**Background**

Toy shops want a boxed radio-controlled mecanum-wheel stunt car for children. It looks like an off-road pickup with bumpers, and it drives forwards, sideways and diagonally and spins on the spot. The box also holds a 2.4 GHz handset and a USB charger. It is a cheap product, so cost decides wherever two answers both work.

**Goals**

- Drive in every direction on hard floors, short carpet and dry paving.
- Reach at least 0.8 m/s straight ahead on a hard floor.
- Run for 20 minutes on a charge and draw no more than 8 W while driving.
- Push against a wall at full power without harm to the motors.
- Respond to the handset at 20 m outdoors.

**Constraints**

- Volume: 100,000 cars a year.
- Size over everything: at most 250 mm long, 170 mm wide and 120 mm high.
- Mass with battery: at most 650 g.
- Ground clearance: at least 6 mm.
- The roof must carry 110 N at its middle with the car on its wheels, as in the compression test of EN 71-1.
- The car will be driven into walls and furniture at full speed.
- The battery is 4.8 V, to suit the boxed charger, and is charged outside the car. Its compartment must open only with a tool, and the fastener must stay with the cover.
- The retail box holds the car from below with four 3.5 mm tapping screws, on a rectangle 30 mm across the car by 136.6 mm along it.
- Use is dry. Water resistance is not asked for.

The designer's answer:

## What the brief asks of each wheel

Mecanum wheels steer by the directions in which they turn, so each needs its own reversible motor. I take a 60 mm wheel, a 130 mm wheelbase and a car of 560 g.

- **Grip.** Each wheel carries 5.5 N / 4 = 1.38 N. With a friction coefficient of 1 and the weight shared evenly, it slips at no more than 1.38 N × 30 mm = 0.041 N m, and the slanting rollers lower that. If the drive gives more than that, the wheels spin against a wall before the motors stall.
- **Speed.** 0.8 m/s is 255 rpm at the wheel, under load.
- **Roof.** The 110 N acts 11 mm behind the middle of the wheelbase. Each rear wheel takes 110 × 76/130 / 2 = 32 N, or 34 N with the car's weight. This sizes the axles, not driving.

## Fitting four drives and a battery

| Choice | Taken | Alternative | Why the alternative loses |
|---|---|---|---|
| Reduction | Three stages, folded back | Three stages in a row | The motor would lie 29 mm from the axle and its housing would reach 41 mm ahead. The nose is 33.5 mm ahead of the front axle and the battery bay 36 mm ahead of the rear one |
| | | Two stages | Each needs 5.6:1. A 10-tooth pinion then drives a 56-tooth gear, which stands 14 mm above the axle, through a deck 10 mm above it |
| Battery | Across the car | Lengthwise | In line, pack, one wall and board need 81.1 mm before any play, and the tub between the drive units has 81.0 mm at most. Side by side, the 72 g pack would sit about 15 mm off the centre line and load the wheels unevenly |
| Floor contact | Rigid chassis | Pivoting axle | It adds a joint, moving wires and cost. The soft tyres and some twist of the chassis must do its work |

Two motors lie back to back in each drive unit. Both units face the same way and share one lid design.

## The drive train

The motor is a size 130 brushed type: 13,000 rpm at 4.8 V, 6 mN m and 1.8 A stalled. The stages are 8:28, 10:30 and 10:30 in module 0.5, in all 31.5:1. The first gear turns on the axle's own line, and the second gear lies 10 mm behind and below it.

- **Running:** about 1 mN m at 0.4 A gives 1 × 31.5 × 0.73 = 0.023 N m at the wheel, with 0.73 for three stages.
- **Stalled:** wiring and pack hold the motor to about 4.7 mN m, which gives 0.1 N m. That is over twice the slip torque.
- **Speed:** 13,000 / 31.5 = 413 rpm, or 1.3 m/s unloaded. Load and battery sag bring it to about 1.0 m/s.

Acetal gears run against nylon ones. The teeth are long, so they stay in mesh when moulded housings let the shafts drift apart.

The 4 mm stub axle turns in greased plain seats on the parting line. The wheel's centre stands 12.3 mm outside the boss, and the contact on a slanting roller wanders up to 5.4 mm further out, so bending is 34 × 17.7 / 6.28 = 96 MPa, low for hardened bolt steel. The outer seat takes 34 × 29.8/10 = 101 N over 4 × 4.2 mm, about 6 MPa. A collar on the axle bears on the housing when someone pulls at the wheel.

## Wheels that children can't take apart

Each wheel has eight rollers at 45 degrees, 12 mm across, between two flanges. The pins lie in blind pockets that are open only toward the other flange, so closing the wheel traps them and both flanges draw straight from the mould. Four screws repeat every 90 degrees and the pockets every 45, so the halves match however the screws do.

The tyres cover about 29 of every 45 degrees. In the middle of a gap the wheel stands on the tyres' end edges, 24 × cos 22.5° + 8.5 × 0.27 + 5.25 × 0.96 = 29.5 mm from its centre, so it sinks 0.5 mm. Rollers long enough to close the gap would make each wheel several millimetres wider, and I accept the rumble. The flange teeth stay inside a 29.2 mm radius, clear of a hard floor.

A 6.5 mm hexagon drives the wheel and an M3 lock nut holds it. Front left and rear right wheels have one hand, the other two the opposite.

## From the roof to the floor

The cab's two posts stand 12 to 13 mm either side of the load. Below them, two wells in the body stand on the roof of the battery bay, next to its front and rear walls. The load passes from post through 1.5 mm of plinth to well, bay and chassis, so little is left for the thin shell. Each well carries 55 N on 21.8 mm², or 2.5 MPa. Ahead of the battery bay the chassis sides are thickened to 2.4 mm, for the span between the axles.

## Materials and processes at 100,000 a year

At this volume every plastic piece earns a steel mould. Walls are mostly 1.4 to 1.6 mm with about one degree of draft.

| Pieces | Material | Process | What it asks of the shape |
|---|---|---|---|
| Chassis, cover, hatch, housings, lids, body, cab, flanges, caps, pads, skid plate, tail frame, tail lamps, switch slider | ABS | Injection moulding | Open shells, cored bosses |
| Front and rear bumpers | Nylon (PA6) | Injection moulding | Round bars parted along their middle |
| Roller cores and tyres | PP, TPE | Moulding, overmoulding | Collars on which the second mould closes |
| Pinions and second gears | Acetal | Injection moulding | Gate on an end face |
| First gears, output gears, hexagon hubs | Nylon (PA6) | Injection moulding | Lead-ins for pins and axles |
| Glazing | Polystyrene | Injection moulding | One shell |
| Gear and roller pins | C10C steel | Cut from wire, pointed | Plain 2 mm pins |
| Stub axles | 23MnB4 steel | Headed, knurled, thread rolled, hardened | Collar and step as stops |
| Board | FR4 | Etched in two layers, reflowed, then sockets and switch soldered | Surface-mounted parts on one side |

Bought parts are the motors, tapping screws, wheel nuts, connectors, slide switch, battery pack, and the hatch's screw and brass insert.

## Power and wires

Four AA nickel-metal-hydride cells give 4.8 V and 700 mAh. The motors draw about 1.6 A and the electronics 0.03 A, or 7.8 W in all. One board, just ahead of the bay, carries the radio, the controller and four bridges. Each motor has a resettable fuse in its end cap against long stalls.

The motor wires rise through windows in lids and deck to keyed plugs. The supply lead lies folded in the bay, so the battery's plug comes out with the hatch open and is parted by hand.

## Assembly and service

1. Build the wheels, and press pinions, output gears and hubs on their shafts.
2. Screw the pads to the housings. Lay in second gears, axles, first gears and motors, then close the lids.
3. Bring both drive units up under the chassis. The front one slides back 7 mm over the chassis' ears.
4. Fit slider, board, plugs and cover, then skid plate, bumpers and tail frame.
5. Screw on the body, with cab and glazing already fitted.
6. Push on the wheels, run on the nuts and snap in the caps.
7. Fit the battery and close the hatch.

The hatch screw has a waist that slides in a hole smaller than its thread, so it stays with the hatch. Four screws from below, two of them inside the battery bay, free the body.

## Check against the brief

| Target | Verdict |
|---|---|
| All directions | Met by the layout; carpet and paving to be tested |
| 0.8 m/s | About 1.0 m/s estimated; to be tested |
| 20 minutes | 0.7 Ah / 1.6 A = 26 min estimated; to be tested |
| 8 W | 7.8 W estimated; to be tested |
| Pushing at a wall | Wheels should slip at 0.04 N m or less, against 0.1 available; slip and fuses to be tested |
| 20 m radio reach | To be tested |
| 250 × 170 × 120 mm | Met: 221 × 152 × 106 mm |
| 650 g | About 560 g estimated; to be weighed |
| 6 mm clearance | Met: 7.3 mm under the pads, 6.8 mm over a roller gap |
| 110 N on the roof | Open: the roller pins need stronger wire, then to be tested |
| Crashes | To be tested, also sideways, where wheels, axles and housings take the blow |
| Battery and its compartment | Met: 4.8 V, removable, cross-recessed screw kept by its 2.5 mm thread behind a 2.1 mm hole |
| Box screws | Pattern met: 2 × 15 = 30 mm by 2 × 68.3 = 136.6 mm; holding in transit open |
| Low cost | Not costed; parts, moulds and assembly to be priced |

Weak spots that stay open:

- **Roller pins.** In the roof test, 34 N at the middle of one pin gives 34 × 23.7/4 / 0.785 = 257 MPa. That is about where soft C10C yields, so the pins must change to hard-drawn wire or a stronger steel.
- **Uneven ground.** Without suspension a wheel can lift, and the car then drifts off its line. There are no encoders to correct it. Whether tyres and chassis give enough on paving isn't shown; if they don't, one drive unit must pivot.
- **Dust.** The front housing has four small slots near the pinions. If runs on paving leave grit in the gears, they must be screened or moved.
- **Box screws.** They bite in only 1.6 mm of plastic, and the pad screws' tips stop them 2.1 mm up. Their hold has to be worked out for transit; if it falls short, the pads need a deeper 2.8 mm hole and shorter pad screws.
- **Wheel caps.** Their barbs are square, so a cap must be prised out to reach the nut. If the hooks break in trials, the barbs need a slope.
- **Software.** The controller's program must stop the motors when the radio falls silent. It isn't part of this design, and has to be written and proved before any car is sold.

design.py (build123d, millimetres) builds the pieces and their assembly, and ends with product, the parts list, where each made piece names the folder of its shop programs. Its other words: bodies: what moves as one, the first standing still; joins: how the copies of a body hold; joints: a tree, each at 0 in the pose drawn; stops: copies that meet at the end of a range; couples: gears, screws, belts and cables; rolls: how it runs on the floor; cables: drawn only; order: each copy with the way it comes from, and how far; show: about six seconds of the product at work; along: threaded on before the wire is fixed; yearly: how many are made in a year; spec: the ratings, loads, sizes and flows of such a product; drives: what moves each axis. Part 1 of 3:

FILE: design.py
"""Radio-controlled mecanum stunt car: x forward, y left. Heights in the sizes are from the plane of the axles."""
import functools
import math

from build123d import *


# ---- Layout
WHEEL_R, WHEELBASE, TRACK = 30, 130, 126
AXLE_X, WHEEL_Y = WHEELBASE / 2, TRACK / 2
CORNERS = {"front left": (1, 1, 12), "front right": (1, -1, 26), "rear right": (-1, -1, 20), "rear left": (-1, 1, -8)}  # end, side, turn of the wheel
WALL, DRAFT, RIB_DRAFT, PIN_DRAFT, SHUT_DRAFT = 1.4, 1, 0.6, 0.55, 3.5  # the last where the halves of a mould shut on each other
BLEND = WALL / 2  # of inside corners between walls
PILOT, CLEAR, HEAD_ROOM, BOSS_D = 1.9, 2.5, 4.8, 5  # for 2.3 mm tapping screws
BIG_PILOT, BIG_CLEAR, BIG_HEAD_ROOM, BIG_BOSS_D = 2.15, 2.8, 5.6, 5.4  # for 2.6 mm tapping screws
SMALL_PILOT, SMALL_CLEAR = 1.65, 2.6  # for 2 mm tapping screws; ISO 273 coarse
PRESS, CEMENT, LEAD_IN = 0.08, 0.1, 0.3  # interference of hubs on knurls; play of pegs and cemented lenses; chamfer of seats and sockets

# ---- Mecanum wheel: z is its axis, and each flange's face is at +z
ROLLERS, ROLLER_CIRCLE, ROLLER_ANGLE = 8, 24, 45
TYRE_R, TYRE_END_R, TYRE_HALF = WHEEL_R - ROLLER_CIRCLE, 5.25, 8.5
CORE_R, COLLAR_R, COLLAR_END, NOSE_R, NOSE_END = 3.7, 4.6, 9.5, 2.3, 10.5
PIN_D, PIN_BORE, ROLLER_PIN = 2, 2.15, 26
FLANGE_FACE, FLANGE_BACK, FLANGE_EDGE = 13, 5.5, 0.8
FLANGE_SHOULDER = [(23.5, FLANGE_FACE, 5), (WHEEL_R, 9)]  # the face falls away toward the teeth
TOOTH_PLAN = [(23.6, 1.6, 6), (27.3, 7.4, 4), (26.6, 12, 2.6), (20.6, 12.8, 5)]  # one tooth of the rim, round the pin of the roller on +x
TOOTH_POINT = [(18, FLANGE_BACK), (22.5, 3.8, 5), (WHEEL_R, 7.4)]  # how far the teeth reach in between the rollers
VALLEY, VALLEY_R, VALLEY_RUN, VALLEY_EDGE = (14, 6.6), 2, (1, 0.41, -0.62), 3  # the fold behind each tooth: its bottom beside the roller, and the way it runs out
NOTCH_R, NOTCH_END, NOTCH_CORNER = 6.5, 10.7, 1
DISH_R, DISH_FLOOR_R, DISH_FLOOR, DRUM_R = 17.5, 15, 7, 17
TOOTH_CORE_ANGLE, TOOTH_CORE_CIRCLE, TOOTH_CORE, TOOTH_CORE_TOP = 32.5, 19.8, (6.8, 2.8), 9.5
WHEEL_SCREWS, WHEEL_SCREW_CIRCLE, WHEEL_SCREW_SEAT = ROLLERS // 2, 10.6, 4.5  # the flanges' pockets match however the screws do
HEX, HEX_PLAY, SOCKET_D, SOCKET_END = 6.5, 0.2, 10.4, 10.2
CAP_D, CAP_FACE, CAP_SPOKES, CAP_SLEEVE_D = 31, 12.4, 8, 9
HOOK_R, HOOK_T, HOOK_W, HOOK_BARB, HOOK_CATCH = 7.8, 1.3, 3.4, 0.75, 1.2  # the cap's two snap hooks, which narrow toward their barbs

# ---- Gear train, 31.5 to 1; y is outward from the car's centre line
MODULE, SHIFT, TOOTH_PLAY = 0.5, 0.35, 0.03  # the play of the bores gives the rest of the backlash
PINION_FORM, WHEEL_FORM = (0.95, 1.45), (1.25, 1.25)  # addendum and dedendum in modules: long teeth keep a contact ratio of 1.2 with the shafts 0.19 further apart
MOTOR_TEETH, FIRST_TEETH, PINION_TEETH, WHEEL_TEETH = 8, 28, 10, 30
MOTOR_X = MODULE * (MOTOR_TEETH + FIRST_TEETH) / 2
LAY_DISTANCE, LAY_ANGLE = MODULE * (PINION_TEETH + WHEEL_TEETH) / 2, 215
LAY = (LAY_DISTANCE * math.cos(math.radians(LAY_ANGLE)), LAY_DISTANCE * math.sin(math.radians(LAY_ANGLE)))  # the second gear's x and z
RATIO = FIRST_TEETH / MOTOR_TEETH * (WHEEL_TEETH / PINION_TEETH) ** 2
MOTOR_FACE, CAN_D, CAN_FLATS, CAN_LENGTH = 27.5, 20.1, 15.1, 25  # size 130 motor
MOTOR_NOSE, MOTOR_TAIL, MOTOR_SHAFT = (6.15, 1.7), (9.9, 2.3), (2, 9.4)  # diameter, length
SHAFT_FLAT, SEAT_PLAY = 0.3, 0.1
TAB_SPREAD, TAB_Y, TAB_TOP = 4.5, 5, 9.4
MOTOR_WALL, KEEPER, PARTITION, END_PAD = (27.65, 29.55), (34.2, 35.4), (35.7, 39.7), 43.5
GEAR_Y, GEAR_FACE, GEAR_HUB_D, THRUST = 29.8, 2.2, 4, 0.3
PINION_Y, PINION_LENGTH, PINION_BORE = 29.7, 4, 1.98
FIRST_LENGTH, SECOND_WHEEL, SECOND_LENGTH = 5.65, 3, 13.45
OUTPUT_Y, OUTPUT_FACE, OUTPUT_LENGTH = 39.9, 3, 5.2
GEAR_PIN_Y, FIRST_PIN, SECOND_PIN, GEAR_BORE, PIN_SEAT = 27.7, 9.5, 17.2, 2.1, 2.04
AXLE_D, AXLE_SEAT, AXLE_Y, AXLE_END, END_FLOAT = 4, 4.12, 37.4, 74.6, 0.2
AXLE_COLLAR, COLLAR_Y, COLLAR_ROOM = (6.5, 1.2), OUTPUT_Y + OUTPUT_LENGTH, 7.8
OUTER_SEAT_Y = COLLAR_Y + AXLE_COLLAR[1] + END_FLOAT
AXLE_STEP, THREAD_Y = (WHEEL_Y, 1.2), WHEEL_Y + 2  # where the shank narrows, and over what length; where its thread begins
THREAD_D, THREAD_PITCH, THREAD_BLANK, THREAD_CLEAR = 3, 0.5, 2.68, 3.2  # M3
HUB_Y, HUB_COLLAR, HUB_GUIDE = 51, (9, 1.5), 4  # so far the bore is drafted, and guides the axle to its knurl's seat
HUB_LENGTH = WHEEL_Y + FLANGE_BACK - HUB_Y

# ---- Drive housings: x from the axle; both face the same way
CASE_X, CASE_Y, CASE_FLAT = (-24.3, 11.3), 46, -9.7
BULGE_R, MOTOR_SIDE_R, MOTOR_SIDE_Y = 9.8, 11.7, 41.5
CHANNEL, CHANNEL_R = (10.2, -8.2), 4
AXLE_BOSS_R, AXLE_BOSS_Y = 7, 50.7
FRONT_BUMP, FRONT_BUMP_R, REAR_BUMP, REAR_BUMP_R, BUMP_Y = (12.6, -7), 7.8, (-18.8, -11.5), 5.5, 18.5
TONGUE_Z, TONGUE_DRAFT, CASE_EDGE = -12.5, 3, 0.8
FRONT_TONGUE = [(-14, 15.9), (-21, 15.9), (-29.3, 23.8), (-35.6, 23.8)]
REAR_TONGUE = [(21.3, 21.8), (14, 21.8), (3.2, 14.3), (-4, 9.5)]
TONGUE_SCREW = (-30.5, 16)
CORNER_LUG, CORNER_LUG_R, CORNER_LUG_Z = (14.7, 44.2), 3.2, -6.3
SIDE_LUG, SIDE_LUG_R, SIDE_LUG_TOP, SIDE_LUG_SEAT = (-28, 41.3), 3.9, 4.5, 3.2
REAR_LUG_R, REAR_LUG_Z = 2.6, -2.5
VENT_X, VENT_YS, VENT_W = (15, 18.5), (28, 36), 2.1
LID_TOP, LID_SCREW, LID_SEAT, SHELF_SCREWS = 10, (-18.5, 22.5), 1.3, [(-7, 14), (-19, 9)]
STAY_SCREW = (-12, 37.6)  # holds the tail frame's stays on the rear lid
MOTOR_RIB_YS, WIRE_WINDOW = (11, 21), (MOTOR_X - 6.5, MOTOR_X + 6.5, 2.6, 7.8)
PAD_X, PAD_Y, PAD_Z, PAD_D, PAD_T, PAD_HOLE = 3.3, 15, -22.7, 16.4, 1.6, 2.8
PAD_NOTCH, PAD_TURNS = (6.8, 3), (-8, -14, 10, 68)  # the notch's circle and width; where each pad's notch points
PAD_STEM, PAD_POST_D = (5.2, 5.2), 8
PAD_STEM_TOP = PAD_Z + PAD_T + PAD_STEM[1]
PAD_SEAT = PAD_STEM_TOP + LID_SEAT

# ---- Chassis
FLOOR, PLATE, DECK = -1, 1.6, LID_TOP
FLOOR_TOP, DECK_TOP = FLOOR + PLATE, DECK + PLATE
TUB = [(40.3, 36.3), (-31.2, 36.3, 1), (-31.2, 30.7, 2.6), (-43.5, 30.7)]
DECK_PLAN = [(97, 15, 3), (84, 18), (54, 36.6), (32.5, 36.6, 1.3), (31.5, 41.1), (-31.5, 42.3), (-38.6, 36.4), (-38.6, 31), (-69, 31, 2), (-73, 41.8, 2), (-89, 41.8, 2)]
SILL_RAIL, SILL_RAIL_Y, SILL_RAIL_D = (-28, 29), 39.3, 3
HATCH_X, HATCH_Y, HATCH_T, HATCH_GAP = (-28.3, 2.9), (-31.4, 35.1), 1.5, 0.2
BAY_X, BAY_Y, BAY_TOP = (-27.2, 2.8), (-30.2, 34), 30.1
SIDE_WALL, DECK_RIB, DECK_RIB_END, DECK_RIB_TOP = 2.4, (25.9, 27.5), -78, 23
NOSE_RIB, NOSE_RIB_X, NOSE_RIB_TOP = (9.2, 10.8), 50.5, 19.5
FRONT_SHIFT = 7  # the front drive unit comes up so far ahead of its place, and slides back over the chassis' ears
WIRE_GUIDE_X, WIRE_GUIDE_Y, WIRE_GUIDE_GAP = (-15, -9), 6, 2.6
LEAD_SLOT_X, LEAD_SLOT, LEAD_GRIP_X = -8.2, (5.8, 10.6), (-4.5, 1.5)
HATCH_TAB_YS, HATCH_TAB_W, HATCH_TAB_ROOM = (-16, 20), 7, 1.9
LATCH_Y, LATCH_W, LATCH_PLAY, LATCH_CATCH, FINGER_END = -12.6, 9.8, 0.45, (10.5, 3), 14.6
LATCH_TOP, LATCH_BARB, LATCH_LIFT, LATCH_T, LATCH_GAP = 15, 0.7, 0.6, 1.6, (2.1, 1.5)  # the gap at the hairpin's mouth and at its bend
LATCH_FACE, NAIL_LIP, FINGER_DRAFT = 9.6, 1, 3
GRIP_X, GRIP_PITCH, GRIP_LENGTHS, GRIP_GROOVE = -2.8, 1.5, (6.6, 5, 3.4, 1.8), (0.8, 0.3)
HATCH_SCREW, HATCH_LUG_R, HATCH_LUG_TOP = (5.7, 12.5), 4, 2.5
CAPTIVE_D, CAPTIVE_PITCH, CAPTIVE_LENGTH, CAPTIVE_THREAD, CAPTIVE_NECK, CAPTIVE_HOLE = 2.5, 0.45, 10, 4, 1.7, 2.1  # waisted M2.5 screw, and the hole that keeps it
INSERT_D, INSERT_LENGTH, INSERT_Z = 3.5, 4, HATCH_LUG_TOP + CAPTIVE_THREAD + 0.5  # the undone thread has room below the insert
SWITCH_X, SWITCH_SLOT, SWITCH_MOUTH, SWITCH_TRAVEL = 21.7, (3.9, 6.6), (5.6, 8.4), 2
KNOB, KNOB_PROUD = (3.5, 3.6), 0.6
SLIDER, SLIDER_T, SLIDER_CUP, SLIDER_POCKET = (6, 12), 1.2, (4.8, 4.6, 2.9), (2.6, 2.2)
TOWER, TOWER_SEAT = (-34.3, 34.7), 19
BAY_SCREW, BAY_SEAT = (-6, 18), 33.2
COVER_POSTS, POST_CORE_D, COVER_Z = [(7, 28.9), (45, 19)], 3, 26
COVER_X, COVER_Y = (4.4, 49.5), 36.2
BUMPER_SCREW, BUMPER_SEAT, BUMPER_HEEL = (92, 10), 15.3, 88.5

# ---- Electrics
BOARD_X, BOARD_Y, BOARD_Z, BOARD_T = (10.2, 38.4), 32, 9.7, 1.6
BOARD_SCREW, BOARD_HOLE, BOARD_RESTS = (34.5, 28.2), 2.7, [(19.5, 30), (20, 14)]
SWITCH_BODY, LEVER, LEVER_LENGTH, SWITCH_TAB_Y, SWITCH_TAB_HOLE = (4.3, 8.6, 4.7), 2, 4, 4.1, 1.5  # C&K OS102011MS2Q slide switch
MOTOR_SOCKETS = {corner: (sum(BOARD_X) / 2 + 11 * end, 12.2 * side) for corner, (end, side, _) in CORNERS.items()}
SUPPLY_AT, AERIAL_PAD = (15.6, 23), (13, -28.4)
# Two-pole connectors: the socket's size, the plug's nose and length, the socket's floor
MOTOR_CONNECTOR, PLUG_PITCH = ((4.5, 5.9, 6), (3.3, 4.7, 6.8), 1.2), 2  # JST PH
SUPPLY_CONNECTOR, SUPPLY_PITCH = ((8.5, 7.9, 9.4), (6.3, 6.1, 13.3), 3.2), 3.96  # JST VH, in outline
SUPPLY_PINS, SUPPLY_PIN_HOLE = [(SUPPLY_AT[0] + 0.55, SUPPLY_AT[1] + pole * SUPPLY_PITCH / 2) for pole in (1, -1)], 1.7
BAY_CONNECTOR, BAY_PITCH, BAY_LEAD_Y = ((5.2, 10.2, 13.7), (3.8, 8.6, 12.4), 7.6), 5, 28.3  # XT30, in outline
CELL_D, SLEEVE, PACK_LENGTH, PACK_Y = 14.5, 0.1, 51.5, -29.6  # four AA cells (IEC HR6), two by two
WIRE_D, SUPPLY_WIRE_D, AERIAL_D = 1.2, 1.3, 0.8  # 26, thin-walled 22, and 30 AWG

# ---- Body
BODY_PLAN = [(98.5, 14, 40), (92, 39, 12), (60, 42.8, 100), (-27, 44.4, 40), (-47, 48.4, 28), (-76, 43.8, 100), (-94.7, 42, 10)]
BODY_WALL, SILL, SHOULDER_R, BODY_DRAFT = 1.5, 10, 7, 1
BODY_RIM = [(125, 20), (87, 20), (81, 31), (40, 31), (31, SILL), (-31.5, SILL), (-40, 35), (-84, 35), (-89, 27), (-125, 27)]
BODY_CROWN = [(105, 38), (0, 48.3), (-105, 49.5)]
PLINTH, PLINTH_TOP = (-41, 35, 33, 9), 50.5  # from, to, half width, corner
BED, BED_FLOOR, BED_RIBS = (-86, -49, 28, 4), 42, 5
BODY_RESTS, BODY_REST = [(68, 20), (-68, 20)], (5, 0.9)
GRILLE_BARS, GRILLE_PITCH, GRILLE_TOP, HEADLAMP = 7, 4, 31, (91.4, 24.5, 9)
SCOOP, SCOOP_TOP, SCOOP_SLATS = [(84, 9, 4), (44, 17, 4)], 47.5, 4
CAB_FOOT, CAB_ROOF, CAB_SILL, CAB_HEIGHT, CAB_EDGE = (-40, 34, 32, 8), (-31, 9, 25.5, 7), 1.2, 25, 4.5
SIDE_WINDOWS = [[(25, -1), (4, 19, 2), (-9, 19, 2), (-10, -1)], [(-14, -1), (-15, 19, 2), (-24, 19, 2), (-32, -1)]]
SCREEN, GLAZING_T, GLAZING_PLAY = [(26, -1), (20.5, 19.5, 2)], 1.3, 0.25
CAB_SCREWS, CAB_WEB_T, CAB_WEB_Z = [(-24, 0), (1, 0)], 1, 11  # over the battery bay's two walls

# ---- Bumpers
SKID_PROFILE, SKID_Y = [(86.2, -9), (91.3, -8.6), (104, 14.5)], 18.4
SKID_RIM = [(60, DECK), (98, DECK), (101.5, 14.5), (130, 14.5)]
SKID_RIBS, SKID_PITCH, SKID_RIB = 10, 3.3, (1.4, 0.35)
TUBE_X, TUBE_Z, TUBE_D, TUBE_HALF, TUBE_BEND, TUBE_TURN = 106.3, 16.5, 3.5, 36.2, 5.6, 78
HOOP, HOOP_D, OVERRIDER_Y, OVERRIDER_D = (32, 20, 19), 2.6, 10.5, 4.2  # half width at the foot and at the top, height
LATTICE_X, LATTICE_LOW, LATTICE_HIGH = -110, (39.3, 26), (35.6, 44)
RAIL_D, RAIL_END_D, RAIL_STEP, RAIL_END = 2.7, 4.4, (21, 25), 42  # the lower rail thickens toward both ends
TOP_RAIL_D, BRACE_D, KNUCKLE_D, LATTICE_BAYS, STRUT_D = 2.6, 1.7, 4.6, 6, 4
STRUT_SUNK, STRUT_SEAT, STRUT_PLAY, TAIL_FOOT_T = 0.8, 2.6, 0.8, 2
# The tail frame: heights, and depths forward of TAIL_X
TAIL_X, TAIL_T, TAIL_BAR, TAIL_BAR_Z = -99.1, 2.2, (DECK_TOP, 16), (3.9, 5.9)
BAR_BLOCK, BAR_RIB_YS, BAR_RELIEF = (12.5, 30), (18.5, 28), 0.4
ARM_ROOT, ARM_SLANT, ARM_Y, UPRIGHT_FOOT = (14, 1), 7, (32.8, 43.8), 22  # each arm slants down and back from its root
STAY, STAY_TOP, STAY_WAIST = (ARM_Y[0], 35), 40.8, (26, 11)  # ribs in front of the uprights: their two faces, their top, and height and depth at the waist
BUFFER, BUFFER_D, BUFFER_Z, BUFFER_CONE = (39.3, -4), 13, (-1, 1.8), (3.5, 1.7)
LAMP, LAMP_SIZE, LAMP_T, LAMP_SUNK, LAMP_DRAFT = (sum(ARM_Y) / 2, 7), (9, 8.2), 1.3, 0.6, 12


# ---- Sketches
def outline(points):
    """A polygon; a third number rounds its corner."""
    with BuildSketch() as sketch:
        Polygon(*[p[:2] for p in points], align=None)
        for x, y, radius in (p for p in points if len(p) == 3):
            fillet(sketch.vertices().sort_by_distance((x, y, 0))[0], radius)
    return sketch.sketch


def symmetric(half):
    return outline([*half, *[(p[0], -p[1], *p[2:]) for p in reversed(half)]])


def both(*points):
    """Each point, on the left and on the right."""
    return [(x, side * y) for x, y in points for side in (1, -1)]


def slab(x0, x1, y0, y1, radius=0, twice=False):
    """A rectangle between its edges; twice: on both sides of the car."""
    centre, size = ((x0 + x1) / 2, (y0 + y1) / 2), (abs(x1 - x0), abs(y1 - y0))
    with BuildSketch() as sketch:
        with Locations(*(both(centre) if twice else [centre])):
            RectangleRounded(*size, radius) if radius else Rectangle(*size)
    return sketch.sketch


def discs(points, d):
    with BuildSketch() as sketch:
        with Locations(*points):
            Circle(d / 2)
    return sketch.sketch


def joined(*sketches):
    with BuildSketch() as sketch:
        for each in sketches:
            add(each)
    return sketch.sketch


def grown(shape, by):
    if not by:
        return shape
    with BuildSketch() as sketch:
        for face in shape.faces():
            add(Face(face.outer_wire().offset_2d(by, kind=Kind.INTERSECTION)))
    return sketch.sketch


def lug(centre, radius, to_x):
    """Two round screw ears, each drawn out to the wall at to_x."""
    x, y = centre
    return joined(discs(both(centre), 2 * radius), slab(x, to_x, y - radius, y + radius, twice=True))


def polar(radius, degrees):
    return radius * math.cos(math.radians(degrees)), radius * math.sin(math.radians(degrees))


def teeth(count):
    """Involute spur teeth of 20 degrees with one on +x. Pinions are shifted out and wheels in."""
    small = count < 17
    addendum, dedendum = PINION_FORM if small else WHEEL_FORM
    shift, pitch, pressure = SHIFT if small else -SHIFT, MODULE * count / 2, math.radians(20)
    base, root, tip = pitch * math.cos(pressure), pitch + MODULE * (shift - dedendum), pitch + MODULE * (shift + addendum)
    involute = lambda angle: math.tan(angle) - angle
    thick = MODULE * (math.pi / 2 + 2 * shift * math.tan(pressure)) - TOOTH_PLAY
    half = lambda r: math.degrees(thick / (2 * pitch) + involute(pressure) - involute(math.acos(min(base / r, 1))))
    foot, step = max(base, root), 360 / count
    with BuildSketch() as sketch:
        with BuildLine():
            for k in range(count):
                at = lambda r, side, k=k: polar(r, k * step + side * half(r))
                for side in (-1, 1):
                    ThreePointArc(at(foot, side), at((foot + tip) / 2, side), at(tip, side))
                    if root < base:
                        Line(at(root, side), at(foot, side))
                Line(at(tip, -1), at(tip, 1))
                Line(at(root, 1), at(root, -1, k + 1))
        make_face()
    return sketch.sketch


# ---- Features, for use inside BuildPart
def pull(sketch, z0, z1, draft=DRAFT, mode=Mode.ADD):
    """Extrudes a sketch from z0 to z1, narrowing by the draft."""
    solid = extrude(sketch, abs(z1 - z0), taper=draft, mode=Mode.PRIVATE)
    add(Pos(0, 0, z0) * (solid if z1 > z0 else solid.mirror(Plane.XY)), mode=mode)


def rib(sketch, root, tip, mode=Mode.ADD):
    """A rib or boss that has the sketch's size at its tip."""
    pull(grown(sketch, abs(tip - root) * math.tan(math.radians(RIB_DRAFT))), root, tip, RIB_DRAFT, mode)


def cut(sketch, z0, z1, draft=0):
    pull(sketch, z0, z1, draft, Mode.SUBTRACT)


def pilot(points, d, mouth, floor):
    """Cored holes in which tapping screws cut their thread."""
    cut(discs(points, d), mouth, floor, PIN_DRAFT)


def waisted_bore(d, z0, z1):
    """A long running bore for a 2 mm pin, cored from both ends."""
    r, flare = d / 2, (z1 - z0) / 2 * math.tan(math.radians(PIN_DRAFT))
    turned([(0, z0), (r + flare, z0), (r, (z0 + z1) / 2), (r + flare, z1), (0, z1)], Mode.SUBTRACT)


def across(profile, y0, y1, mode=Mode.ADD, twice=False):
    """Extrudes a side view (x, z) from y0 to y1; twice: on both sides of the car."""
    for start in (y1, -y0) if twice else (y1,):
        extrude(Plane.XZ.offset(-start) * profile, y1 - y0, dir=(0, -1, 0), mode=mode)


def turned(points, mode=Mode.ADD):
    """Revolves a half section (r, z) about z."""
    revolve(Plane.XZ * outline(points), Axis.Z, mode=mode)


def run(profile, plan, z0, z1, draft=DRAFT):
    """A side view run across the car, and trimmed to a drafted plan."""
    with BuildPart() as solid:
        across(profile, -WHEEL_Y, WHEEL_Y)
        pull(plan, z0, z1, draft, Mode.INTERSECT)
    return solid.part


def countersink(points, d, z, way):
    """Lead-ins at z for holes of diameter d that run toward +z (1) or -z (-1)."""
    cut(discs(points, d + 2 * LEAD_IN), z, z + way * (LEAD_IN + 0.1), 45)


def rod(start, end, d):
    way = Vector(end) - Vector(start)
    extrude(Plane(start, z_dir=way) * discs([(0, 0)], d), way.length)


def tube(path, d):
    sweep(Plane(path @ 0, z_dir=path % 0) * discs([(0, 0)], d), path)


def ball(at, d):
    with Locations(Location(at, (90, 0, 0))):
        Sphere(d / 2)


CENTRE = [(0, 0)]


# ---- Wheels
def make_roller_core():
    half = [(CORE_R, TYRE_HALF), (COLLAR_R, TYRE_HALF), (COLLAR_R, COLLAR_END, 0.6), (NOSE_R, COLLAR_END), (NOSE_R, NOSE_END, 0.3), (0, NOSE_END)]
    with BuildPart() as core:
        turned([*half, *[(p[0], -p[1], *p[2:]) for p in reversed(half)]])
        waisted_bore(PIN_BORE, -NOSE_END, NOSE_END)
    return core.part


def make_roller_tyre():
    """A barrel whose crown keeps the wheel's envelope round."""
    with BuildPart() as tyre:
        with BuildSketch(Plane.XZ):
            with BuildLine():
                ThreePointArc((TYRE_END_R, -TYRE_HALF), (TYRE_R, 0), (TYRE_END_R, TYRE_HALF))
                Polyline((TYRE_END_R, TYRE_HALF), (CORE_R, TYRE_HALF), (CORE_R, -TYRE_HALF), (TYRE_END_R, -TYRE_HALF))
            make_face()
        revolve(axis=Axis.Z)
    return tyre.part


def pin(d, length):
    with BuildPart() as wire:
        pull(discs(CENTRE, d), 0, length, 0)
        chamfer(wire.edges().filter_by(GeomType.CIRCLE), 0.2)
    return wire.part


def make_roller_pin():
    return pin(PIN_D, ROLLER_PIN)


def roller_place(k, hand):
    """Roller k in its wheel, with its axis at 45 degrees to z."""
    return Rot(0, 0, k * 360 / ROLLERS) * Pos(ROLLER_CIRCLE, 0, 0) * Rot(-hand * ROLLER_ANGLE, 0, 0)


@functools.cache
def roller_room():
    """What a roller and its pin take out of a flange. It is open toward the other flange, so both draw straight."""
    seat, end = PIN_BORE / 2, ROLLER_PIN / 2 + 0.15
    with BuildPart() as pocket:
        extrude(Plane.YZ * outline([(-seat, NOTCH_END - 1), (-seat, end), (seat, end), (seat + end - NOTCH_END + 1, NOTCH_END - 1)]), 2, both=True)
        side, mouth = seat + 0.08, seat + 3  # the pocket flares toward its mouth, where the pin comes in
        flared = [(side, -3), (side, seat), (side + 2 * LEAD_IN, mouth), (side + 2 * LEAD_IN, mouth + 2)]
        pull(outline([*flared, *[(-x, y) for x, y in reversed(flared)]]), NOTCH_END - 1.5, end + 0.5, 1.5, Mode.INTERSECT)
    with BuildPart() as room:
        pull(outline([(-NOTCH_R, -NOTCH_R, NOTCH_R - 0.5), (12, -NOTCH_R), (12, NOTCH_R + 1), (-NOTCH_R, NOTCH_R + 1)]), -4, NOTCH_END, 0)
        fillet(room.edges().group_by(Axis.Z)[-1].filter_by(lambda e: e.center().Y < -3 or e.center().X < -NOTCH_R + 0.1), NOTCH_CORNER)
        add(pocket.part)
    return room.part


def tooth_cores():
    """The teeth's roots are cored from inside"""
    with BuildSketch() as sketch:
        with PolarLocations(TOOTH_CORE_CIRCLE, ROLLERS, TOOTH_CORE_ANGLE):
            SlotOverall(*TOOTH_CORE, rotation=90)
    return sketch.sketch


def rim_plan():
    return outline([(*polar(math.hypot(x, y), math.degrees(math.atan2(y, x)) + k * 360 / ROLLERS), radius) for k in range(ROLLERS) for x, y, radius in TOOTH_PLAN])


def flange_back():
    """Half section of what lies behind a flange's plate and teeth."""
    return [(0, 0), (0, FLANGE_BACK), *TOOTH_POINT, (WHEEL_R, 0)]


@functools.cache
def flange_blank():
    """The flange that both halves of a right-hand wheel share: a dish whose rim is folded into a zigzag, square to each roller and then along the next."""
    (y, z), way = VALLEY, Vector(VALLEY_RUN).normalized()
    with BuildPart() as rim:
        pull(rim_plan(), 1, FLANGE_FACE + 1, 0)
        draft(rim.faces().filter_by(lambda face: abs(face.normal_at().Z) < 0.5), Plane.XY.offset(FLANGE_BACK), DRAFT)
    with BuildPart() as valley:
        extrude(Pos(6 * way) * (Plane.YZ.offset(ROLLER_CIRCLE) * outline([(y, z, VALLEY_R), (y + 12.5, z + 8.8), (y - 8.8, z + 8.8)])), 20, dir=-way)
    with BuildPart() as flange:
        turned([(0, 0), (WHEEL_R, 0), *reversed(FLANGE_SHOULDER), (0, FLANGE_FACE)])
        with PolarLocations(0, ROLLERS):
            add(valley.part, mode=Mode.SUBTRACT)
        fillet(flange.edges(Select.NEW).filter_by(lambda edge: math.hypot(edge.center().X, edge.center().Y) < WHEEL_R - 0.01), VALLEY_EDGE)
        add(rim.part, mode=Mode.INTERSECT)
        fillet(flange.edges(Select.NEW), FLANGE_EDGE)
        turned([(0, DISH_FLOOR), (DISH_FLOOR_R, DISH_FLOOR, 1), (DISH_R, FLANGE_FACE), (DISH_R, FLANGE_FACE + 1), (0, FLANGE_FACE + 1)], Mode.SUBTRACT)
        turned(flange_back(), Mode.SUBTRACT)
        inner = DRUM_R - WALL
        turned([(DRUM_R + 0.8, FLANGE_BACK), (DRUM_R, FLANGE_BACK, BLEND), (DRUM_R - 0.1, 0), (inner, 0), (inner - 0.1, FLANGE_BACK, BLEND), (inner - 1.2, FLANGE_BACK), (inner - 1.2, FLANGE_BACK + 0.5), (DRUM_R + 0.8, FLANGE_BACK + 0.5)])
        add([roller_place(k, 1) * roller_room() for k in range(ROLLERS)], mode=Mode.SUBTRACT)
        cut(tooth_cores(), FLANGE_BACK - 2, TOOTH_CORE_TOP, DRAFT)
    return flange.part


WHEEL_SCREW_POINTS = [polar(WHEEL_SCREW_CIRCLE, (k + 0.5) * 360 / WHEEL_SCREWS) for k in range(WHEEL_SCREWS)]


def hook_plan(r0, r1, play=0):
    return slab(-HOOK_W / 2 - play, HOOK_W / 2 + play, r0, r1, twice=True)


def hexagon(flats):
    with BuildSketch() as sketch:
        RegularPolygon(flats / 2, 6, major_radius=False)
    return sketch.sketch


@functools.cache
def make_outer_flange_right():
    with BuildPart() as flange:
        add(flange_blank())
        rib(discs(WHEEL_SCREW_POINTS, BOSS_D - 0.4), FLANGE_BACK, WALL - WHEEL_SCREW_SEAT)
        pilot(WHEEL_SCREW_POINTS, PILOT, WALL - WHEEL_SCREW_SEAT, FLANGE_BACK)
        pull(hook_plan(HOOK_R + 0.1, HOOK_R + 1.4, 0.1), FLANGE_BACK, HOOK_CATCH, RIB_DRAFT)  # catches and ways for the cap's hooks
        cut(hook_plan(HOOK_R - HOOK_T - 0.9, HOOK_R + 0.1, 0.1), FLANGE_BACK, DISH_FLOOR)
        cut(discs(CENTRE, THREAD_CLEAR), FLANGE_BACK, DISH_FLOOR)
        countersink(CENTRE, THREAD_CLEAR, FLANGE_BACK, 1)
    return flange.part


@functools.cache
def make_inner_flange_right():
    with BuildPart() as flange:
        add(flange_blank())
        pull(discs(CENTRE, SOCKET_D), FLANGE_BACK, -FLANGE_BACK)
        fillet(flange.edges(Select.LAST).filter_by(GeomType.CIRCLE).sort_by(Axis.Z)[-1], BLEND)
        pull(discs(CENTRE, SOCKET_D), DISH_FLOOR, SOCKET_END)
        fillet(flange.edges(Select.LAST).filter_by(GeomType.CIRCLE).sort_by(Axis.Z)[0], BLEND)
        cut(hexagon(HEX + HEX_PLAY), SOCKET_END, -FLANGE_BACK, RIB_DRAFT)
        cut(hexagon(HEX + HEX_PLAY + 2 * LEAD_IN), SOCKET_END, SOCKET_END - LEAD_IN - 0.1, 45)
        floor = WHEEL_SCREW_SEAT - WALL  # wells sink the screws' heads, and their collars key the other flange's bosses
        pull(discs(WHEEL_SCREW_POINTS, BOSS_D + 2.4), FLANGE_BACK, floor - 1.5)
        cut(discs(WHEEL_SCREW_POINTS, BOSS_D - 0.2), floor - 1.5, floor)
        countersink(WHEEL_SCREW_POINTS, BOSS_D - 0.2, floor - 1.5, 1)
        cut(discs(WHEEL_SCREW_POINTS, HEAD_ROOM + 0.2), DISH_FLOOR, WHEEL_SCREW_SEAT, DRAFT)
        cut(discs(WHEEL_SCREW_POINTS, CLEAR), floor, WHEEL_SCREW_SEAT)
    return flange.part


def other_hand(part):
    with BuildPart() as mirrored:
        add(part)
        mirror(about=Plane.XZ, mode=Mode.REPLACE)
    return mirrored.part


def make_outer_flange_left():
    return other_hand(make_outer_flange_right())


def make_inner_flange_left():
    return other_hand(make_inner_flange_right())


def make_centre_cap():  # its sleeve covers the wheel's nut
    sleeve, rim, back, catch = CAP_SLEEVE_D / 2, CAP_D / 2, CAP_FACE - WALL, HOOK_CATCH - 0.1
    with BuildPart() as cap:
        turned([(sleeve - 1.1, CAP_FACE + 0.6), (sleeve + 2, CAP_FACE + 0.6), (sleeve + 3, CAP_FACE), (rim, CAP_FACE, 0.5), (rim, back - 1.2), (rim - WALL, back - 1.2), (rim - WALL, back),
                (sleeve + 0.1, back), (sleeve, DISH_FLOOR), (sleeve - 1, DISH_FLOOR)])
        with BuildSketch(Plane.XY.offset(back)):
            with PolarLocations(0, CAP_SPOKES):
                add(symmetric([(rim - 2.6, 3.7, 0.8), (HOOK_R - 0.05, 2.2, 0.5)]))
        extrude(amount=WALL, mode=Mode.SUBTRACT)
        root, tip = HOOK_R - HOOK_T, HOOK_R + HOOK_BARB
        hook = outline([(root - 0.1, back), (HOOK_R - 0.05, back), (HOOK_R + 0.05, catch), (tip, catch), (tip, catch - 0.5), (HOOK_R - 0.3, catch - 2.5), (root + 0.05, catch - 2.5)])
        with BuildPart(mode=Mode.PRIVATE) as hooks:
            extrude(Plane.YZ * hook, HOOK_W, both=True)
            mirror(about=Plane.XZ)
            pull(hook_plan(sleeve, rim), back, -2, SHUT_DRAFT, Mode.INTERSECT)
        add(hooks.part)
    return cap.part


# ---- Drive train; each piece's z points outward along its shaft
def make_motor():
    """Size 130 brushed motor with its two tags and its suppression capacitor. Its shaft is ordered with a flat, and flush at the back."""
    tags = TAB_Y - MOTOR_FACE
    with BuildPart() as motor:
        pull(discs(CENTRE, CAN_D), -CAN_LENGTH, 0, 0)
        pull(slab(-CAN_D, CAN_D, -CAN_FLATS / 2, CAN_FLATS / 2), -CAN_LENGTH, 0, 0, Mode.INTERSECT)
        pull(discs(CENTRE, MOTOR_NOSE[0]), 0, MOTOR_NOSE[1], 0)
        pull(discs(CENTRE, MOTOR_TAIL[0]), -CAN_LENGTH, -CAN_LENGTH - MOTOR_TAIL[1], 0)
        for x in (-TAB_SPREAD, TAB_SPREAD):
            pull(slab(x - 0.9, x + 0.9, CAN_FLATS / 2, TAB_TOP), tags - 0.25, tags + 0.25, 0)
        pull(slab(-TAB_SPREAD, TAB_SPREAD, 8.1, 8.6), tags - 0.2, tags + 0.2, 0)
        pull(slab(-1.6, 1.6, CAN_FLATS / 2, 9.1), tags - 1, tags + 1, 0)
        cut(discs(CENTRE, MOTOR_SHAFT[0] + 0.05), MOTOR_NOSE[1], -CAN_LENGTH - 1.1)
    return motor.part


def beyond_flat():
    return slab(MOTOR_SHAFT[0] / 2 - SHAFT_FLAT, MOTOR_SHAFT[0] / 2 + 0.25, -0.75, 0.75)


def make_motor_rotor():
    with BuildPart() as rotor:
        pull(discs(CENTRE, MOTOR_SHAFT[0]), -CAN_LENGTH - 1, MOTOR_SHAFT[1], 0)
        chamfer(rotor.edges().sort_by(Axis.Z)[-1], 0.2)
        cut(beyond_flat(), MOTOR_NOSE[1] + 0.3, MOTOR_SHAFT[1])
    return rotor.part


def bore(d, length, lead=0.2):
    turned([(0, 0), (d / 2 + lead, 0), (d / 2, lead), (d / 2, length), (0, length)], Mode.SUBTRACT)


def make_motor_pinion():
    with BuildPart() as pinion:
        pull(teeth(MOTOR_TEETH), 0, PINION_LENGTH, 0)
        bore(PINION_BORE, PINION_LENGTH)
        pull(beyond_flat(), 0.3, PINION_LENGTH, 0)  # keys it to the shaft
    return pinion.part


def make_first_gear():
    with BuildPart() as gear:
        pull(discs(CENTRE, GEAR_HUB_D), 0, THRUST, 0)
        pull(teeth(FIRST_TEETH), THRUST, THRUST + GEAR_FACE, 0)
        pull(teeth(PINION_TEETH), THRUST + GEAR_FACE, FIRST_LENGTH, 0)
        bore(GEAR_BORE, FIRST_LENGTH)
    return gear.part


def make_second_gear():
    with BuildPart() as gear:
        pull(discs(CENTRE, GEAR_HUB_D + 0.2), SECOND_WHEEL, 0)
        pull(teeth(WHEEL_TEETH), SECOND_WHEEL, SECOND_WHEEL + GEAR_FACE, 0)
        neck = OUTPUT_Y - GEAR_Y - THRUST
        pull(discs(CENTRE, MODULE * (PINION_TEETH + 2.8)), SECOND_WHEEL + GEAR_FACE, neck)
        pull(teeth(PINION_TEETH), neck, SECOND_LENGTH, 0)
        waisted_bore(GEAR_BORE, 0, SECOND_LENGTH)
    return gear.part


def make_output_gear():
    with BuildPart() as gear:
        pull(discs(CENTRE, AXLE_D + 3), 0, OUTPUT_LENGTH, 0)
        pull(teeth(WHEEL_TEETH), THRUST, THRUST + OUTPUT_FACE, 0)
        bore(AXLE_D - PRESS, OUTPUT_LENGTH)
        countersink(CENTRE, AXLE_D - PRESS, OUTPUT_LENGTH, -1)
    return gear.part


def make_first_pin():
    return pin(PIN_D, FIRST_PIN)


def make_second_pin():
    return pin(PIN_D, SECOND_PIN)


def axle_shank():
    """The stub axle's half section as far as its step. Output gear and hub stop on the collar and on the step."""
    r, (d, thick), at, (step, cone) = AXLE_D / 2, AXLE_COLLAR, COLLAR_Y - AXLE_Y, AXLE_STEP
    return [(0, 0), (r - 0.2, 0), (r, 0.2), (r, at), (d / 2, at), (d / 2, at + thick), (r, at + thick), (r, step - AXLE_Y), (THREAD_BLANK / 2, step + cone - AXLE_Y)]


def make_stub_axle():
    """Its collar bears on the housing against a pull at the wheel, and its nut holds wheel and hub."""
    r, start, end = THREAD_D / 2, THREAD_Y - AXLE_Y, AXLE_END - AXLE_Y
    with BuildPart() as axle:  # knurled under the output gear and under the hub, but drawn plain
        turned([*axle_shank(), (THREAD_BLANK / 2, start), (r, start), (r, end - 0.2), (r - 0.2, end), (0, end)])
    return axle.part


def make_hexagon_hub():
    seat, r, clear = AXLE_STEP[0] - HUB_Y, (AXLE_D - PRESS) / 2, THREAD_CLEAR / 2
    cone = AXLE_STEP[1] / (AXLE_D / 2 - THREAD_BLANK / 2)
    with BuildPart() as hub:
        pull(discs(CENTRE, HUB_COLLAR[0]), 0, HUB_COLLAR[1], 0)
        pull(hexagon(HEX), HUB_COLLAR[1], HUB_LENGTH, RIB_DRAFT)
        chamfer(hub.edges().group_by(Axis.Z)[-1], 0.4)
        turned([(0, 0), (r + LEAD_IN, 0), (AXLE_D / 2, LEAD_IN), (r, HUB_GUIDE), (r, seat + cone * PRESS / 2), (clear, seat + cone * (AXLE_D / 2 - clear)), (clear + 0.05, HUB_LENGTH), (0, HUB_LENGTH)], Mode.SUBTRACT)
    return hub.part


# ---- Drive housings
def case_plan(t):
    return slab(CASE_X[0] + t, CASE_X[1] - t, t - CASE_Y, CASE_Y - t, 1.8 - t if t < 1 else 0)


def motor_side(t, flat):
    """Side view of the rounded side that holds the motors, as far as the flat."""
    with BuildSketch() as sketch:
        add(discs([(MOTOR_X, 0)], 2 * (MOTOR_SIDE_R - t)))
        add(slab(MOTOR_X - 3, 30, 0, flat - math.copysign(t, flat)), mode=Mode.INTERSECT)
    return sketch.sketch


def axle_bosses(way):
    return run(discs(CENTRE, 2 * AXLE_BOSS_R), slab(-10, 10, CASE_Y - 1, AXLE_BOSS_Y, twice=True), 0, way * 10)


def blended(solid, t):
    """Rounds the lower edges at both ends of a form that runs across the car, outside and inside."""
    if 0 < t < WALL:
        return solid
    with BuildPart() as form:
        add(solid)
        ends = form.faces().filter_by(GeomType.PLANE).filter_by(lambda face: abs(face.normal_at().Y) > 0.9)
        fillet(ends.edges().filter_by(lambda edge: edge.center().Z < -0.1), BLEND if t else CASE_EDGE)
    return form.part


def gear_case(t):
    """The flat underside, with the bulge that holds the second gears."""
    with BuildSketch() as side:
        add(joined(slab(-30, 20, CASE_FLAT + t, 0), discs([LAY], 2 * (BULGE_R - t))))
        if not t:
            fillet(side.vertices().group_by(Axis.Y)[0].sort_by(Axis.X)[1:-1], BLEND)
    with BuildPart() as form:
        add(run(side.sketch, case_plan(t), 0, -20))
        if t == WALL:
            walls = form.faces().filter_by(GeomType.PLANE).filter_by(lambda face: abs(face.normal_at().Z) < 0.1 and face.center().X < 0)
            fillet(walls.edges().filter_by(lambda edge: edge.center().Z < CASE_FLAT + t + 0.1), BLEND)
    return form.part


def tongue(half, top, t):
    with BuildPart() as form:
        pull(grown(symmetric(half), -t), top, TONGUE_Z + t, TONGUE_DRAFT)
        if not 0 < t < WALL:
            fillet(form.edges().group_by(Axis.Z)[0], BLEND if t else CASE_EDGE)
    return form.part


@functools.cache
def housing_form(end, t=0):
    """The outside of the front (1) or rear (-1) housing, or with t what lies so far inside it."""
    with BuildPart() as form:
        add(gear_case(t))
        add(blended(run(joined(motor_side(t, CASE_FLAT), discs([CHANNEL], 2 * (CHANNEL_R - t))), slab(0, 30, t - MOTOR_SIDE_Y, MOTOR_SIDE_Y - t), 0, -20), t))
        if not t:
            add(axle_bosses(-1))
        (x, z), r = (FRONT_BUMP, FRONT_BUMP_R - t) if end > 0 else (REAR_BUMP, REAR_BUMP_R - t)
        bump = joined(discs([(x, z)], 2 * r), outline([(x - r - 0.2, 0), (x - r + 0.1, z - 0.5), (x + r - 0.1, z - 0.5), (x + r + 0.1, 0)]))
        add(blended(run(bump, slab(CASE_X[0] + t, 30, t - BUMP_Y, BUMP_Y - t), 0, -20), t))
        add(tongue(FRONT_TONGUE, FLOOR, t) if end > 0 else tongue(REAR_TONGUE, 0, t))
    return form.part


@functools.cache
def lid_form(t=0):
    with BuildPart() as form:
        pull(case_plan(t), 0, LID_TOP - t)
        if not t:
            fillet(form.edges().group_by(Axis.Z)[-1], WALL)
        if t == WALL:
            fillet(form.edges().group_by(Axis.Z)[-1].filter_by(lambda edge: edge.center().X < 0), BLEND)
        add(run(motor_side(t, LID_TOP), slab(0, 30, t - MOTOR_SIDE_Y, MOTOR_SIDE_Y - t), 0, 20))
        if not t:
            add(axle_bosses(1))
    return form.part


def bearing_walls(root):
    """The walls that carry motors, pins and axles, in housing and lid alike"""
    rib(slab(-12, MOTOR_X + 5, *MOTOR_WALL, twice=True), root, 0)
    rib(slab(MOTOR_X - 3, MOTOR_X + 3, *KEEPER, twice=True), root, 0)  # keeps the pinion in mesh
    rib(slab(-3.6, 3.6, *PARTITION, twice=True), root, 0)
    rib(slab(-12, 5.5, END_PAD, CASE_Y - 1, twice=True), root, 0)
    tail = MOTOR_FACE - CAN_LENGTH - 0.15
    rib(slab(MOTOR_X - 7, MOTOR_X + 7, tail - 1.2, tail, twice=True), root, 0)
    for y in MOTOR_RIB_YS:
        rib(slab(MOTOR_X - 5.5, MOTOR_X + 5.5, y - 0.6, y + 0.6, twice=True), root, math.copysign((CAN_FLATS + SEAT_PLAY) / 2, root))


def seat(x, d):
    """Side view of a split seat, with a lead-in at both edges of each half."""
    r = d / 2
    edge = [(r - 0.3, -2 * LEAD_IN), (r + LEAD_IN, 0), (r - 0.3, 2 * LEAD_IN)]
    return joined(discs([(x, 0)], d), outline([(x + side * u, side * z) for side in (1, -1) for u, z in edge]))


def bearing_seats():
    """Half seats on the parting plane. The axle's two are greased, and the outer one is the boss's whole length"""
    hollow = dict(mode=Mode.SUBTRACT, twice=True)
    across(seat(MOTOR_X, MOTOR_NOSE[0] + SEAT_PLAY), MOTOR_FACE - 1, MOTOR_WALL[1] + 1, **hollow)
    across(discs([(MOTOR_X, 0)], MOTOR_SHAFT[0] + 0.8), KEEPER[0] - 1, KEEPER[1] + 1, **hollow)
    across(seat(MOTOR_X, MOTOR_TAIL[0] + SEAT_PLAY), -3, 3, Mode.SUBTRACT)
    across(seat(0, PIN_SEAT), MOTOR_FACE - 1, AXLE_Y, **hollow)
    across(seat(0, AXLE_SEAT), AXLE_Y - END_FLOAT, AXLE_BOSS_Y + 1, **hollow)
    with BuildPart(mode=Mode.PRIVATE) as room:  # for the axle's collar
        for way in (1, -1):
            add(run(discs(CENTRE, COLLAR_ROOM), slab(-5, 5, END_PAD - 1, OUTER_SEAT_Y, twice=True), 0, way * 5, RIB_DRAFT))
    add(room.part, mode=Mode.SUBTRACT)


def vents():
    with BuildPart() as slots:
        for y in VENT_YS:
            pull(slab(*VENT_X, y - VENT_W / 2, y + VENT_W / 2, twice=True), CASE_FLAT - 1, -4, SHUT_DRAFT)
    return slots.part


def housing(end):
    with BuildPart() as inside:
        bearing_walls(-17)
        rib(slab(LAY[0] - 2.6, LAY[0] + 2.6, GEAR_PIN_Y - 1.3, MOTOR_WALL[0] + 0.5, twice=True), -17, 0)  # backs the slot for the second gear's pin
        rib(discs(both(LID_SCREW), BOSS_D - 0.4), -12, 0)
        if end > 0:
            rib(discs(both(TONGUE_SCREW), BOSS_D - 0.4), -13, FLOOR)
            rib(slab(CASE_X[0], CASE_X[0] + WALL, -21, 21), -13, 0)
        add(housing_form(end, WALL / 2), mode=Mode.INTERSECT)
    pads = both((end * PAD_X, PAD_Y))
    with BuildPart() as shell:
        add(housing_form(end))
        rib(discs(pads, PAD_POST_D), CASE_FLAT + 0.5, PAD_Z + PAD_T + 0.2)
        pull(lug(CORNER_LUG, CORNER_LUG_R, CASE_X[1] - 1), 0, CORNER_LUG_Z)
        if end < 0:  # two closed lugs, on which the lid's ears rest
            pull(lug(SIDE_LUG, REAR_LUG_R, CASE_X[0] + 1), 0, REAR_LUG_Z)
            pull(discs(both(SIDE_LUG), 2 * REAR_LUG_R), 0, SIDE_LUG_TOP)
            cut(discs(both(SIDE_LUG), CLEAR), SIDE_LUG_TOP, REAR_LUG_Z + WALL, DRAFT)
        add(housing_form(end, WALL), mode=Mode.SUBTRACT)
        cut(discs(pads, HEAD_ROOM + 0.3), CASE_FLAT + WALL, PAD_SEAT, DRAFT)  # wells for the pads' screws
        add(inside.part)
        bearing_seats()
        r = PIN_SEAT / 2  # slots for the second gear's pin; their mouths lead in the pin and the lid's fingers
        flank = [(r, LAY[1]), (r + 0.06, -1), (r + 0.06 + 1.5 * LEAD_IN, 0), (r + 0.06 + 1.5 * LEAD_IN, 1)]
        slot = joined(discs([LAY], PIN_SEAT), outline([(LAY[0] + u, z) for u, z in flank] + [(LAY[0] - u, z) for u, z in reversed(flank)]))
        add(run(slot, slab(-20, 0, GEAR_PIN_Y - 0.2, GEAR_PIN_Y + SECOND_PIN + 0.2, twice=True), 1, CASE_FLAT, RIB_DRAFT), mode=Mode.SUBTRACT)
        pilot(both(LID_SCREW), PILOT, 0, CASE_FLAT + WALL)
        pilot(both(CORNER_LUG), PILOT, 0, CORNER_LUG_Z + 1)
        cut(discs(pads, PAD_STEM[0] + CEMENT), PAD_Z + PAD_T, PAD_STEM_TOP, PIN_DRAFT)
        cut(discs(pads, CLEAR), PAD_STEM_TOP, PAD_SEAT)
        if end > 0:
            pilot(both(TONGUE_SCREW), PILOT, FLOOR, TONGUE_Z + WALL)
            add(vents(), mode=Mode.SUBTRACT)
    return shell.part


def make_front_housing():
    return housing(1)


def make_rear_housing():
    return housing(-1)


def make_housing_lid():
    with BuildPart() as inside:
        bearing_walls(LID_TOP)
        rib(lug(LID_SCREW, HEAD_ROOM / 2 + 1.2, CASE_X[0]), LID_TOP, 0)
        rib(discs(both(*SHELF_SCREWS, STAY_SCREW), BOSS_D - 0.4), LID_TOP, 2)
        add(lid_form(WALL / 2), mode=Mode.INTERSECT)
    x, y = SIDE_LUG
    with BuildPart() as lid:
        add(lid_form())
        pull(lug(CORNER_LUG, CORNER_LUG_R, CASE_X[1] - 1), 0, LID_SEAT)
        pull(lug(SIDE_LUG, 2.6, CASE_X[0] + 2), SIDE_LUG_TOP, LID_TOP)
        pull(slab(CASE_X[0] - 0.2, CASE_X[0] + 1, y - 2.6, y + 2.6, twice=True), SIDE_LUG_TOP, 0)
        add(lid_form(WALL), mode=Mode.SUBTRACT)
        add(inside.part)
        bearing_seats()
        for y0, y1 in ((GEAR_PIN_Y + 0.05, MOTOR_WALL[1]), (END_PAD, GEAR_PIN_Y + SECOND_PIN - 0.05)):  # fingers hold the second gear's pin down
            pull(slab(LAY[0] - 1, LAY[0] + 1, y0, y1, twice=True), 0, LAY[1] + PIN_D / 2 + 0.05, RIB_DRAFT)
        lip, flank = CASE_X[0] + WALL + 0.2, CASE_Y - WALL - 0.2  # a lip overlaps the housing's wall and locates the lid
        for plan in (slab(lip, lip + 1, 27, flank, twice=True), slab(lip, -13, flank - 1, flank, twice=True)):
            pull(plan, 0, -1.5, 0)
        rib(slab(lip - 0.6, lip + 1, 27, CASE_Y - 1, twice=True), LID_TOP - 1, 0)
        rib(slab(lip - 0.6, -11.5, flank - 1, CASE_Y - 1, twice=True), LID_TOP - 1, 0)
        cut(discs(both(LID_SCREW), HEAD_ROOM + 0.2), LID_TOP, LID_SEAT, RIB_DRAFT)
        cut(discs(both(LID_SCREW, CORNER_LUG), CLEAR), 0, LID_SEAT)
        pilot(both(*SHELF_SCREWS), PILOT, LID_TOP, 2)
        pilot(both(STAY_SCREW), PILOT, LID_TOP, 3)
        pilot(both(SIDE_LUG), PILOT, SIDE_LUG_TOP, LID_TOP)
        cut(slab(*WIRE_WINDOW, 1, twice=True), LID_TOP, 5)
    return lid.part


def make_packing_pad():
    r, stem = PAD_D / 2, (PAD_STEM[0] - CEMENT) / 2
    top, tip = PAD_T + PAD_STEM[1], stem - PAD_STEM[1] * math.tan(math.radians(PIN_DRAFT))
    with BuildPart() as pad:
        turned([(PAD_HOLE / 2, 0), (r, 0, 0.5), (r, PAD_T), (stem, PAD_T), (tip, top - 0.4), (tip - 0.3, top), (PILOT / 2, top), (PILOT / 2 - 0.05, PAD_T), (PAD_HOLE / 2 - 0.05, PAD_T)])
        cut(joined(discs([(PAD_NOTCH[0], 0)], PAD_NOTCH[1]), slab(PAD_NOTCH[0], r + 1, -PAD_NOTCH[1] / 2, PAD_NOTCH[1] / 2)), 0, PAD_T)
    return pad.part


# ---- Chassis
def on_axle(end, *points):
    return both(*[(end * AXLE_X + x, y) for x, y in points])

def hatch_plan(by=0):
    x, y = HATCH_SCREW
    r = HATCH_LUG_R + by
    return joined(slab(HATCH_X[0] - by, HATCH_X[1] + by, HATCH_Y[0] - by, HATCH_Y[1] + by, 1 + by), discs([HATCH_SCREW], 2 * r), slab(0, x, y - r, y + r))


def hatch_lug(by=0):
    x, y = HATCH_SCREW
    r = HATCH_LUG_R + by
    return joined(discs([HATCH_SCREW], 2 * r), slab(x - r, x, y - r, y + r))


BAY_PLAN = slab(*BAY_X, *BAY_Y, 1)
LATCH_SIDES = (LATCH_Y - LATCH_W / 2, LATCH_Y + LATCH_W / 2)


@functools.cache
def chassis_hollows():
    """All that is open toward the ground: battery bay, recesses and screw wells."""
    with BuildPart() as hollows:
        pull(BAY_PLAN, FLOOR, BAY_TOP, RIB_DRAFT)
        fillet(hollows.edges().group_by(Axis.Z)[-1], 0.6)
        end = PACK_Y + PACK_LENGTH + 0.3
        for x in (BAY_X[0], BAY_X[1] - 4):  # ribs keep the pack off its plug
            rib(slab(x - 0.5, x + 4.5, end + 0.3, end + 1.3), BAY_TOP, 4, Mode.SUBTRACT)
        pull(hatch_plan(), FLOOR, FLOOR + HATCH_T, 0)
        pull(hatch_lug(), FLOOR, HATCH_LUG_TOP)
        pull(discs([HATCH_SCREW], INSERT_D + 0.3), HATCH_LUG_TOP, INSERT_Z, PIN_DRAFT)  # room for the undone thread, and the insert's seat
        pull(discs([HATCH_SCREW], INSERT_D), INSERT_Z, INSERT_Z + INSERT_LENGTH, 0)
        pull(discs([HATCH_SCREW], CAPTIVE_D + 0.3), INSERT_Z + INSERT_LENGTH, INSERT_Z + INSERT_LENGTH + 1, 0)
        well = slab(0, LATCH_CATCH[0], *LATCH_SIDES)
        pull(well, FLOOR, LATCH_CATCH[1], RIB_DRAFT)
        pull(grown(well, -0.05), LATCH_CATCH[1], LATCH_TOP + 1, SHUT_DRAFT)
        pull(outline([(5, LATCH_SIDES[0]), (FINGER_END, LATCH_SIDES[0], 3), (FINGER_END, LATCH_SIDES[1], 3), (5, LATCH_SIDES[1])]), FLOOR, LATCH_CATCH[1] - WALL, FINGER_DRAFT)
        pull(discs(both(TOWER), BIG_HEAD_ROOM), DECK, TOWER_SEAT)
        pull(discs(both(BAY_SCREW), BIG_HEAD_ROOM), BAY_TOP, BAY_SEAT)
        for post, foot in zip(COVER_POSTS, (FLOOR, DECK)):
            pull(discs(both(post), POST_CORE_D), foot, COVER_Z - 9, RIB_DRAFT)
        pull(discs(on_axle(1, SIDE_LUG), HEAD_ROOM), FLOOR, SIDE_LUG_SEAT, RIB_DRAFT)
        pull(slab(SWITCH_X - SWITCH_MOUTH[0] / 2, SWITCH_X + SWITCH_MOUTH[0] / 2, -SWITCH_MOUTH[1] / 2, SWITCH_MOUTH[1] / 2), FLOOR, FLOOR + 0.7, 45)
    return hollows.part


def tub_form(t):
    """The tub that hangs between the housings, or with t what lies so far inside it."""
    flare = (DECK_TOP - FLOOR) * math.tan(math.radians(DRAFT))
    with BuildPart() as form:
        pull(grown(symmetric(TUB if t < 0.9 else [p[:2] for p in TUB]), flare - t), DECK_TOP, FLOOR + t)
        if t == PLATE:
            fillet(form.edges().group_by(Axis.Z)[0], PLATE / 2)
    return form.part


def rib_roots(part, faces):
    """The edges in which a pair of lengthwise ribs stands on the deck."""
    edges = part.edges().filter_by(Axis.X).filter_by_position(Axis.Z, DECK_TOP - 0.01, DECK_TOP + 0.01)
    return edges.filter_by(lambda edge: faces[0] - 0.1 < abs(edge.center().Y) < faces[1] + 0.1)
